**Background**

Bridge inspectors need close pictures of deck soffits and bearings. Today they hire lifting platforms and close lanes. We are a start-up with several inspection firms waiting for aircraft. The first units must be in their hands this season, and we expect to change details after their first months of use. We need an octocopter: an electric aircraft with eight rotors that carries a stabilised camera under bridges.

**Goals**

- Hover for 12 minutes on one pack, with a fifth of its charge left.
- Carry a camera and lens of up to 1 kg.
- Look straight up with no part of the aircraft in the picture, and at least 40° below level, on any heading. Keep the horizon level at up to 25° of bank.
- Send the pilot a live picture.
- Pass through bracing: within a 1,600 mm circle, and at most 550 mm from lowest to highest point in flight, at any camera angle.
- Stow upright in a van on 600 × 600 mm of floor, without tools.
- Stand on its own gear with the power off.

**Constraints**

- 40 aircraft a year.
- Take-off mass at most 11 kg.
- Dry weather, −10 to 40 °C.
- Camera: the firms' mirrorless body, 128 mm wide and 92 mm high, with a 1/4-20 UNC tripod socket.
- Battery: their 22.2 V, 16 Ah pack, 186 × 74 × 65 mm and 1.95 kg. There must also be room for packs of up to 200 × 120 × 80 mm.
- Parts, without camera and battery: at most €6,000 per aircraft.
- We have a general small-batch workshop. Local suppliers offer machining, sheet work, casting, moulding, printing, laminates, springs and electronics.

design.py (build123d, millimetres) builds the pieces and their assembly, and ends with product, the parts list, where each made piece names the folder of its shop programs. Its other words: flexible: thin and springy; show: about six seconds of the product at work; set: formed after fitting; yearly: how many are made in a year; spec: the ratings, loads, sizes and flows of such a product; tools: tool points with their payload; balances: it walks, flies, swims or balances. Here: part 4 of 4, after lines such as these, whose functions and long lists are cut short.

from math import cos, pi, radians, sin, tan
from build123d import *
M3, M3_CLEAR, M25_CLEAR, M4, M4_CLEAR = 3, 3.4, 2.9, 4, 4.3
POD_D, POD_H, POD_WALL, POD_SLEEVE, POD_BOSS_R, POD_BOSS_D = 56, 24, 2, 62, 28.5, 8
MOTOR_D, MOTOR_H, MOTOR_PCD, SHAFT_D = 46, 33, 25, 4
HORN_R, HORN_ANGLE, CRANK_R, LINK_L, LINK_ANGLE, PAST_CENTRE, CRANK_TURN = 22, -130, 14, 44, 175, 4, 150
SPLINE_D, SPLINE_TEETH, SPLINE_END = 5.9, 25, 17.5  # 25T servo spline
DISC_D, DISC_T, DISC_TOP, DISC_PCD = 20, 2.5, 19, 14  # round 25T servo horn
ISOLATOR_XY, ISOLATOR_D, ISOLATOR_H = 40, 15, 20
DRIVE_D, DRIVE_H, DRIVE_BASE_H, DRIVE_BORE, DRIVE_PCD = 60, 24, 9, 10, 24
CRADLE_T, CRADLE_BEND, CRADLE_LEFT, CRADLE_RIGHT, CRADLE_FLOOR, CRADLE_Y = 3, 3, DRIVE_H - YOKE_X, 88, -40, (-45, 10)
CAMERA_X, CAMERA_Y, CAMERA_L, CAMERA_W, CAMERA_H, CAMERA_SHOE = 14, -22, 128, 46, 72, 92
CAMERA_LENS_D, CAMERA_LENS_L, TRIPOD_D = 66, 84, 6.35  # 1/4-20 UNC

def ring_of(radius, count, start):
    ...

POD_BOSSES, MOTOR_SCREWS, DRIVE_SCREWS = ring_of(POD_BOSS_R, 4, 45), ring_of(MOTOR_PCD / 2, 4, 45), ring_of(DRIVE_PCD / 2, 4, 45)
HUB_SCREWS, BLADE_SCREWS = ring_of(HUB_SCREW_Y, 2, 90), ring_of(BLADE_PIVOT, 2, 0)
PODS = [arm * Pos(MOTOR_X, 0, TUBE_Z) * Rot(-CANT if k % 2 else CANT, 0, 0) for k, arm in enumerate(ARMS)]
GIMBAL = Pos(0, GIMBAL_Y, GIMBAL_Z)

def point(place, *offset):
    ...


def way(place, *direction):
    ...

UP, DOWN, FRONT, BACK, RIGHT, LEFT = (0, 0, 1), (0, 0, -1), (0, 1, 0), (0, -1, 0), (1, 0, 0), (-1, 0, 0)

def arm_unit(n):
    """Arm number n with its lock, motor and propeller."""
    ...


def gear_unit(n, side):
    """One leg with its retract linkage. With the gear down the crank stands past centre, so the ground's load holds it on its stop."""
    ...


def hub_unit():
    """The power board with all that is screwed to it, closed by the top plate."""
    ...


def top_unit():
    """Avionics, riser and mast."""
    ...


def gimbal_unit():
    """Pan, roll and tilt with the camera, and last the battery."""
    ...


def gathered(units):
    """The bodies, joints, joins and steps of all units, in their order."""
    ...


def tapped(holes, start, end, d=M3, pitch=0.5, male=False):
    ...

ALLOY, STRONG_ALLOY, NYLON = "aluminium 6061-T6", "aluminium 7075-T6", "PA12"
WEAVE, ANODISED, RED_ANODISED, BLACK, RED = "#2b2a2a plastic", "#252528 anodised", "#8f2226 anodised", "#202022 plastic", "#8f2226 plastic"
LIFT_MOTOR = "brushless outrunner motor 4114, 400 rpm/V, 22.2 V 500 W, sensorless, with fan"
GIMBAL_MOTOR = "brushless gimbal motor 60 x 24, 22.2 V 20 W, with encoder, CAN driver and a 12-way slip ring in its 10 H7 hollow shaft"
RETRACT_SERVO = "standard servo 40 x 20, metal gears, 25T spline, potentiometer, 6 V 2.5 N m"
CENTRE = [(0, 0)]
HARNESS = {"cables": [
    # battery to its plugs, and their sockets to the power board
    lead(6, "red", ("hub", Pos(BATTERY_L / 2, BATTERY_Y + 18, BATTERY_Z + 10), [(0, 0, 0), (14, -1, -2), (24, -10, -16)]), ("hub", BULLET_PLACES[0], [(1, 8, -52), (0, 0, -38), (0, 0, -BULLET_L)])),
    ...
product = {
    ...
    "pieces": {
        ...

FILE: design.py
        "Arm buffer": {"bought": "rubber sleeve 6 x 10 x 22, 80 Shore A", "material": "rubber EPDM", "finish": "black rubber", "grams": 1.3},
        "Thermal pad": {"bought": "soft thermal gap pad 26 x 40 x 3, 30 Shore 00, 3 W/m K", "material": "silicone", "finish": "grey rubber", "grams": 8},
        **{f"{hand} blade": {"bought": f"folding propeller blade 15 x 5.2 inch, {hand.lower()}, sold in balanced pairs", "material": "PA6-GF30", "finish": "#3a3a3c plastic", "grams": 13}
           for hand in ("Anticlockwise", "Clockwise")},
        **{f"{level} blade washer": {"bought": "nylon shim washer 6.4 x 12 x 0.5", "material": "PA6", "finish": "white plastic", "grams": 0.05} for level in ("Lower", "Upper")},
        **{f"{seat} wave washer": {"bought": "single-wave spring washer 6.4 x 12 x 0.3, free height 1.1, 70 N/mm", "material": "stainless spring steel 301", "finish": "stainless steel",
                                   "grams": 0.19, "flexible": True} for seat in ("Blade", "Lock")},
        "Crank bearing": {"bought": "flanged plain bearing 6 x 8 x 4", "material": "phosphor bronze", "finish": "phosphor bronze", "grams": 1.3},
        "Lock washer": {"bought": "penny washer 3.2 x 12 x 0.8", "material": "stainless steel 304", "finish": "stainless steel", "grams": 0.65},
        **{f"{seat} washer": {"bought": "large washer DIN 9021, 3.2 x 9 x 0.8", "material": "stainless steel 304", "finish": "stainless steel", "grams": 0.35} for seat in ("Link", "Crank", "Trunnion")},
        "Tilt bearing outer ring": {"bought": "BEARING 686"},
        "Tilt bearing inner ring": {"bought": "BEARING 686"},
        "Motor base": {"bought": LIFT_MOTOR, "material": ALLOY, "finish": ANODISED, "grams": 20, "threads": tapped(MOTOR_SCREWS, 0, 4.5)},
        "Motor stator": {"bought": LIFT_MOTOR, "material": "copper", "finish": "copper", "grams": 88},
        "Motor bearing": {"bought": LIFT_MOTOR, "material": "bearing steel 100Cr6", "finish": "steel", "grams": 1},
        "Motor bell": {"bought": LIFT_MOTOR, "material": ALLOY, "finish": "#38383b paint", "grams": 48, "threads": tapped(HUB_SCREWS, MOTOR_H, MOTOR_H - 7)},
        "Motor damper": {"bought": "vibration grommet 4.8 x 9.5 x 8", "material": "silicone", "finish": "black rubber", "grams": 0.35},
        "Servo case": {"bought": RETRACT_SERVO, "material": ALLOY, "finish": BLACK, "grams": 64},
        "Servo output": {"bought": RETRACT_SERVO, "material": "steel C45", "finish": "steel", "grams": 1.5, "threads": tapped(CENTRE, SPLINE_END, SPLINE_END - 7)},
        "Servo disc": {"bought": "round servo horn 20, 25T spline, 4 x M3 on 14", "material": ALLOY, "finish": ANODISED, "grams": 2.2, "threads": tapped(ring_of(DISC_PCD / 2, 4, 0), DISC_TOP, DISC_TOP - DISC_T)},
        "Leg spring": {"bought": "extension spring 1.25 x 7, free length 58.5, 3.2 N/mm, initial tension 20 N, with a long tail", "material": "stainless spring steel 301", "finish": "steel", "grams": 8},
        "Gimbal stator": {"bought": GIMBAL_MOTOR, "material": ALLOY, "finish": ANODISED, "grams": 115, "threads": tapped(DRIVE_SCREWS, 0, 7)},
        "Gimbal rotor": {"bought": GIMBAL_MOTOR, "material": ALLOY, "finish": ANODISED, "grams": 70, "threads": tapped(DRIVE_SCREWS, DRIVE_H, DRIVE_H - 7)},
        "Isolator": {"bought": "silicone gel bobbin mount 15 x 20, 6 N/mm, M4 female at both ends", "material": "silicone", "finish": "black rubber", "grams": 7,
                     "threads": tapped(CENTRE, 0, 6, M4, 0.7) + tapped(CENTRE, ISOLATOR_H, ISOLATOR_H - 6, M4, 0.7)},
        "Camera": {"bought": "mirrorless camera, 36 megapixels, with 55 mm lens", "material": "PC", "finish": "#1c1c20 plastic", "grams": 850, "threads": tapped(CENTRE, 0, 7, TRIPOD_D, 1.27)},
        "Camera screw": {"bought": "camera thumb screw 1/4-20 UNC x 8", "material": "stainless steel 304", "finish": "stainless steel", "grams": 10, "threads": tapped(CENTRE, 0, -8, TRIPOD_D, 1.27, True)},
        "Battery": {"bought": "lithium polymer battery 6S 22.2 V 16 Ah 15C, 30C for 10 s", "material": "PVC", "finish": "#8b918c plastic", "grams": 1950},
        "Battery strap": {"bought": "hook-and-loop strap 20 x 500", "material": "fabric", "finish": "black rubber", "grams": 10},
        **{f"{pole} {half}": {"bought": f"shrouded anti-spark bullet connector AS150, {half}", "material": "PA6", "finish": colour, "grams": 9}
           for pole, colour in (("Battery", RED), ("Battery minus", BLACK)) for half in ("socket", "plug")},
        "Power socket": {"bought": "connector XT60, board socket 60 A", "material": "brass C260", "finish": "#e0b422 plastic", "grams": 3.5},  # brass contacts in a nylon housing
        "Power plug": {"bought": "connector XT60, cable plug 60 A", "material": "PA6", "finish": "#e0b422 plastic", "grams": 3.5},
        "Rail cap": {"bought": "push-on tube cap 12", "material": "rubber EPDM", "finish": "black rubber", "grams": 0.8},
        "Aerial": {"bought": "whip aerial 2.4 GHz", "material": "PA6", "finish": BLACK, "grams": 5},
        "Video aerial": {"bought": "mushroom aerial 5.8 GHz", "material": "ABS", "finish": "white plastic", "grams": 12},
        "Flight controller": {"bought": "flight controller module, 14 outputs and CAN bus, 5 V 3 W", "material": ALLOY, "finish": ANODISED, "grams": 70},
        "Inertial unit": {"bought": "inertial measurement module with barometer, 5 V 1 W", "material": ALLOY, "finish": ANODISED, "grams": 55},
        "Power unit": {"bought": "power module 22.2 V to 5 V 3 A, fused, with battery monitor", "material": ALLOY, "finish": ANODISED, "grams": 28},
        "Receiver": {"bought": "radio receiver module 2.4 GHz with two aerial inputs, 5 V 0.5 W", "material": "PC", "finish": BLACK, "grams": 14},
        "Status lamp": {"bought": "LED status lamp module, 5 V 1 W", "material": "PC", "finish": "#f6e7b0 plastic", "grams": 13},
        "Satellite antenna": {"bought": "satellite antenna module with compass, 5 V 0.3 W", "material": "ASA", "finish": "#333335 plastic", "grams": 35},
        "Video link": {"bought": "video transmitter module 5.8 GHz, 22.2 V 8 W", "material": ALLOY, "finish": "white paint", "grams": 95},
        "Gimbal controller": {"bought": "three-axis gimbal controller module for CAN motors, 22.2 V 4 A", "material": "PC", "finish": BLACK, "grams": 32},
        "Camera gyro": {"bought": "gyro sensor module for CAN bus, 22.2 V 0.3 W", "material": "PC", "finish": BLACK, "grams": 5},
        "Video converter": {"bought": "HDMI to composite video converter module, 22.2 V 1 W", "material": "PC", "finish": BLACK, "grams": 10},
    },
    **gathered([hub_unit(), *[arm_unit(n) for n in range(1, 9)], gear_unit(1, "right"), gear_unit(2, "left"), top_unit(), gimbal_unit(), HARNESS]),
    "tools": [{"on": "Camera cradle-1", "at": point(GIMBAL, CAMERA_X, 0, CRADLE_FLOOR), "payload_kg": 0.15}],  # cameras weigh up to 1 kg; the drawn one takes 0.85 of that
    "balances": True,
    "spec": {"grams": 8700, "volts": 22.2, "watts": 1400, "run_hours": 0.2, "celsius": [-10, 40], "rpm": 8880,
             "loads": [{"on": "Motor pod-1", "newtons": 25, "way": way(PODS[0], *UP), "at": point(PODS[0], 0, 0, POD_H / 2)}]},  # a rotor at full thrust
    "show": [{"move": {**{f"rotor {n}": (1 if n % 2 else -1) * 1440 * (k + 1) for n in range(1, 9)}, **move}, "seconds": 1.5, "steady": True} for k, move in enumerate((
        {"right crank": CRANK_TURN, "left crank": CRANK_TURN, "tilt": 30},
        {"pan": 120, "tilt": 90, "roll": 15},
        {"pan": -90, "tilt": -20, "roll": -15},
        {"right crank": 0, "left crank": 0, "pan": 0, "tilt": 0, "roll": 0}))],
}
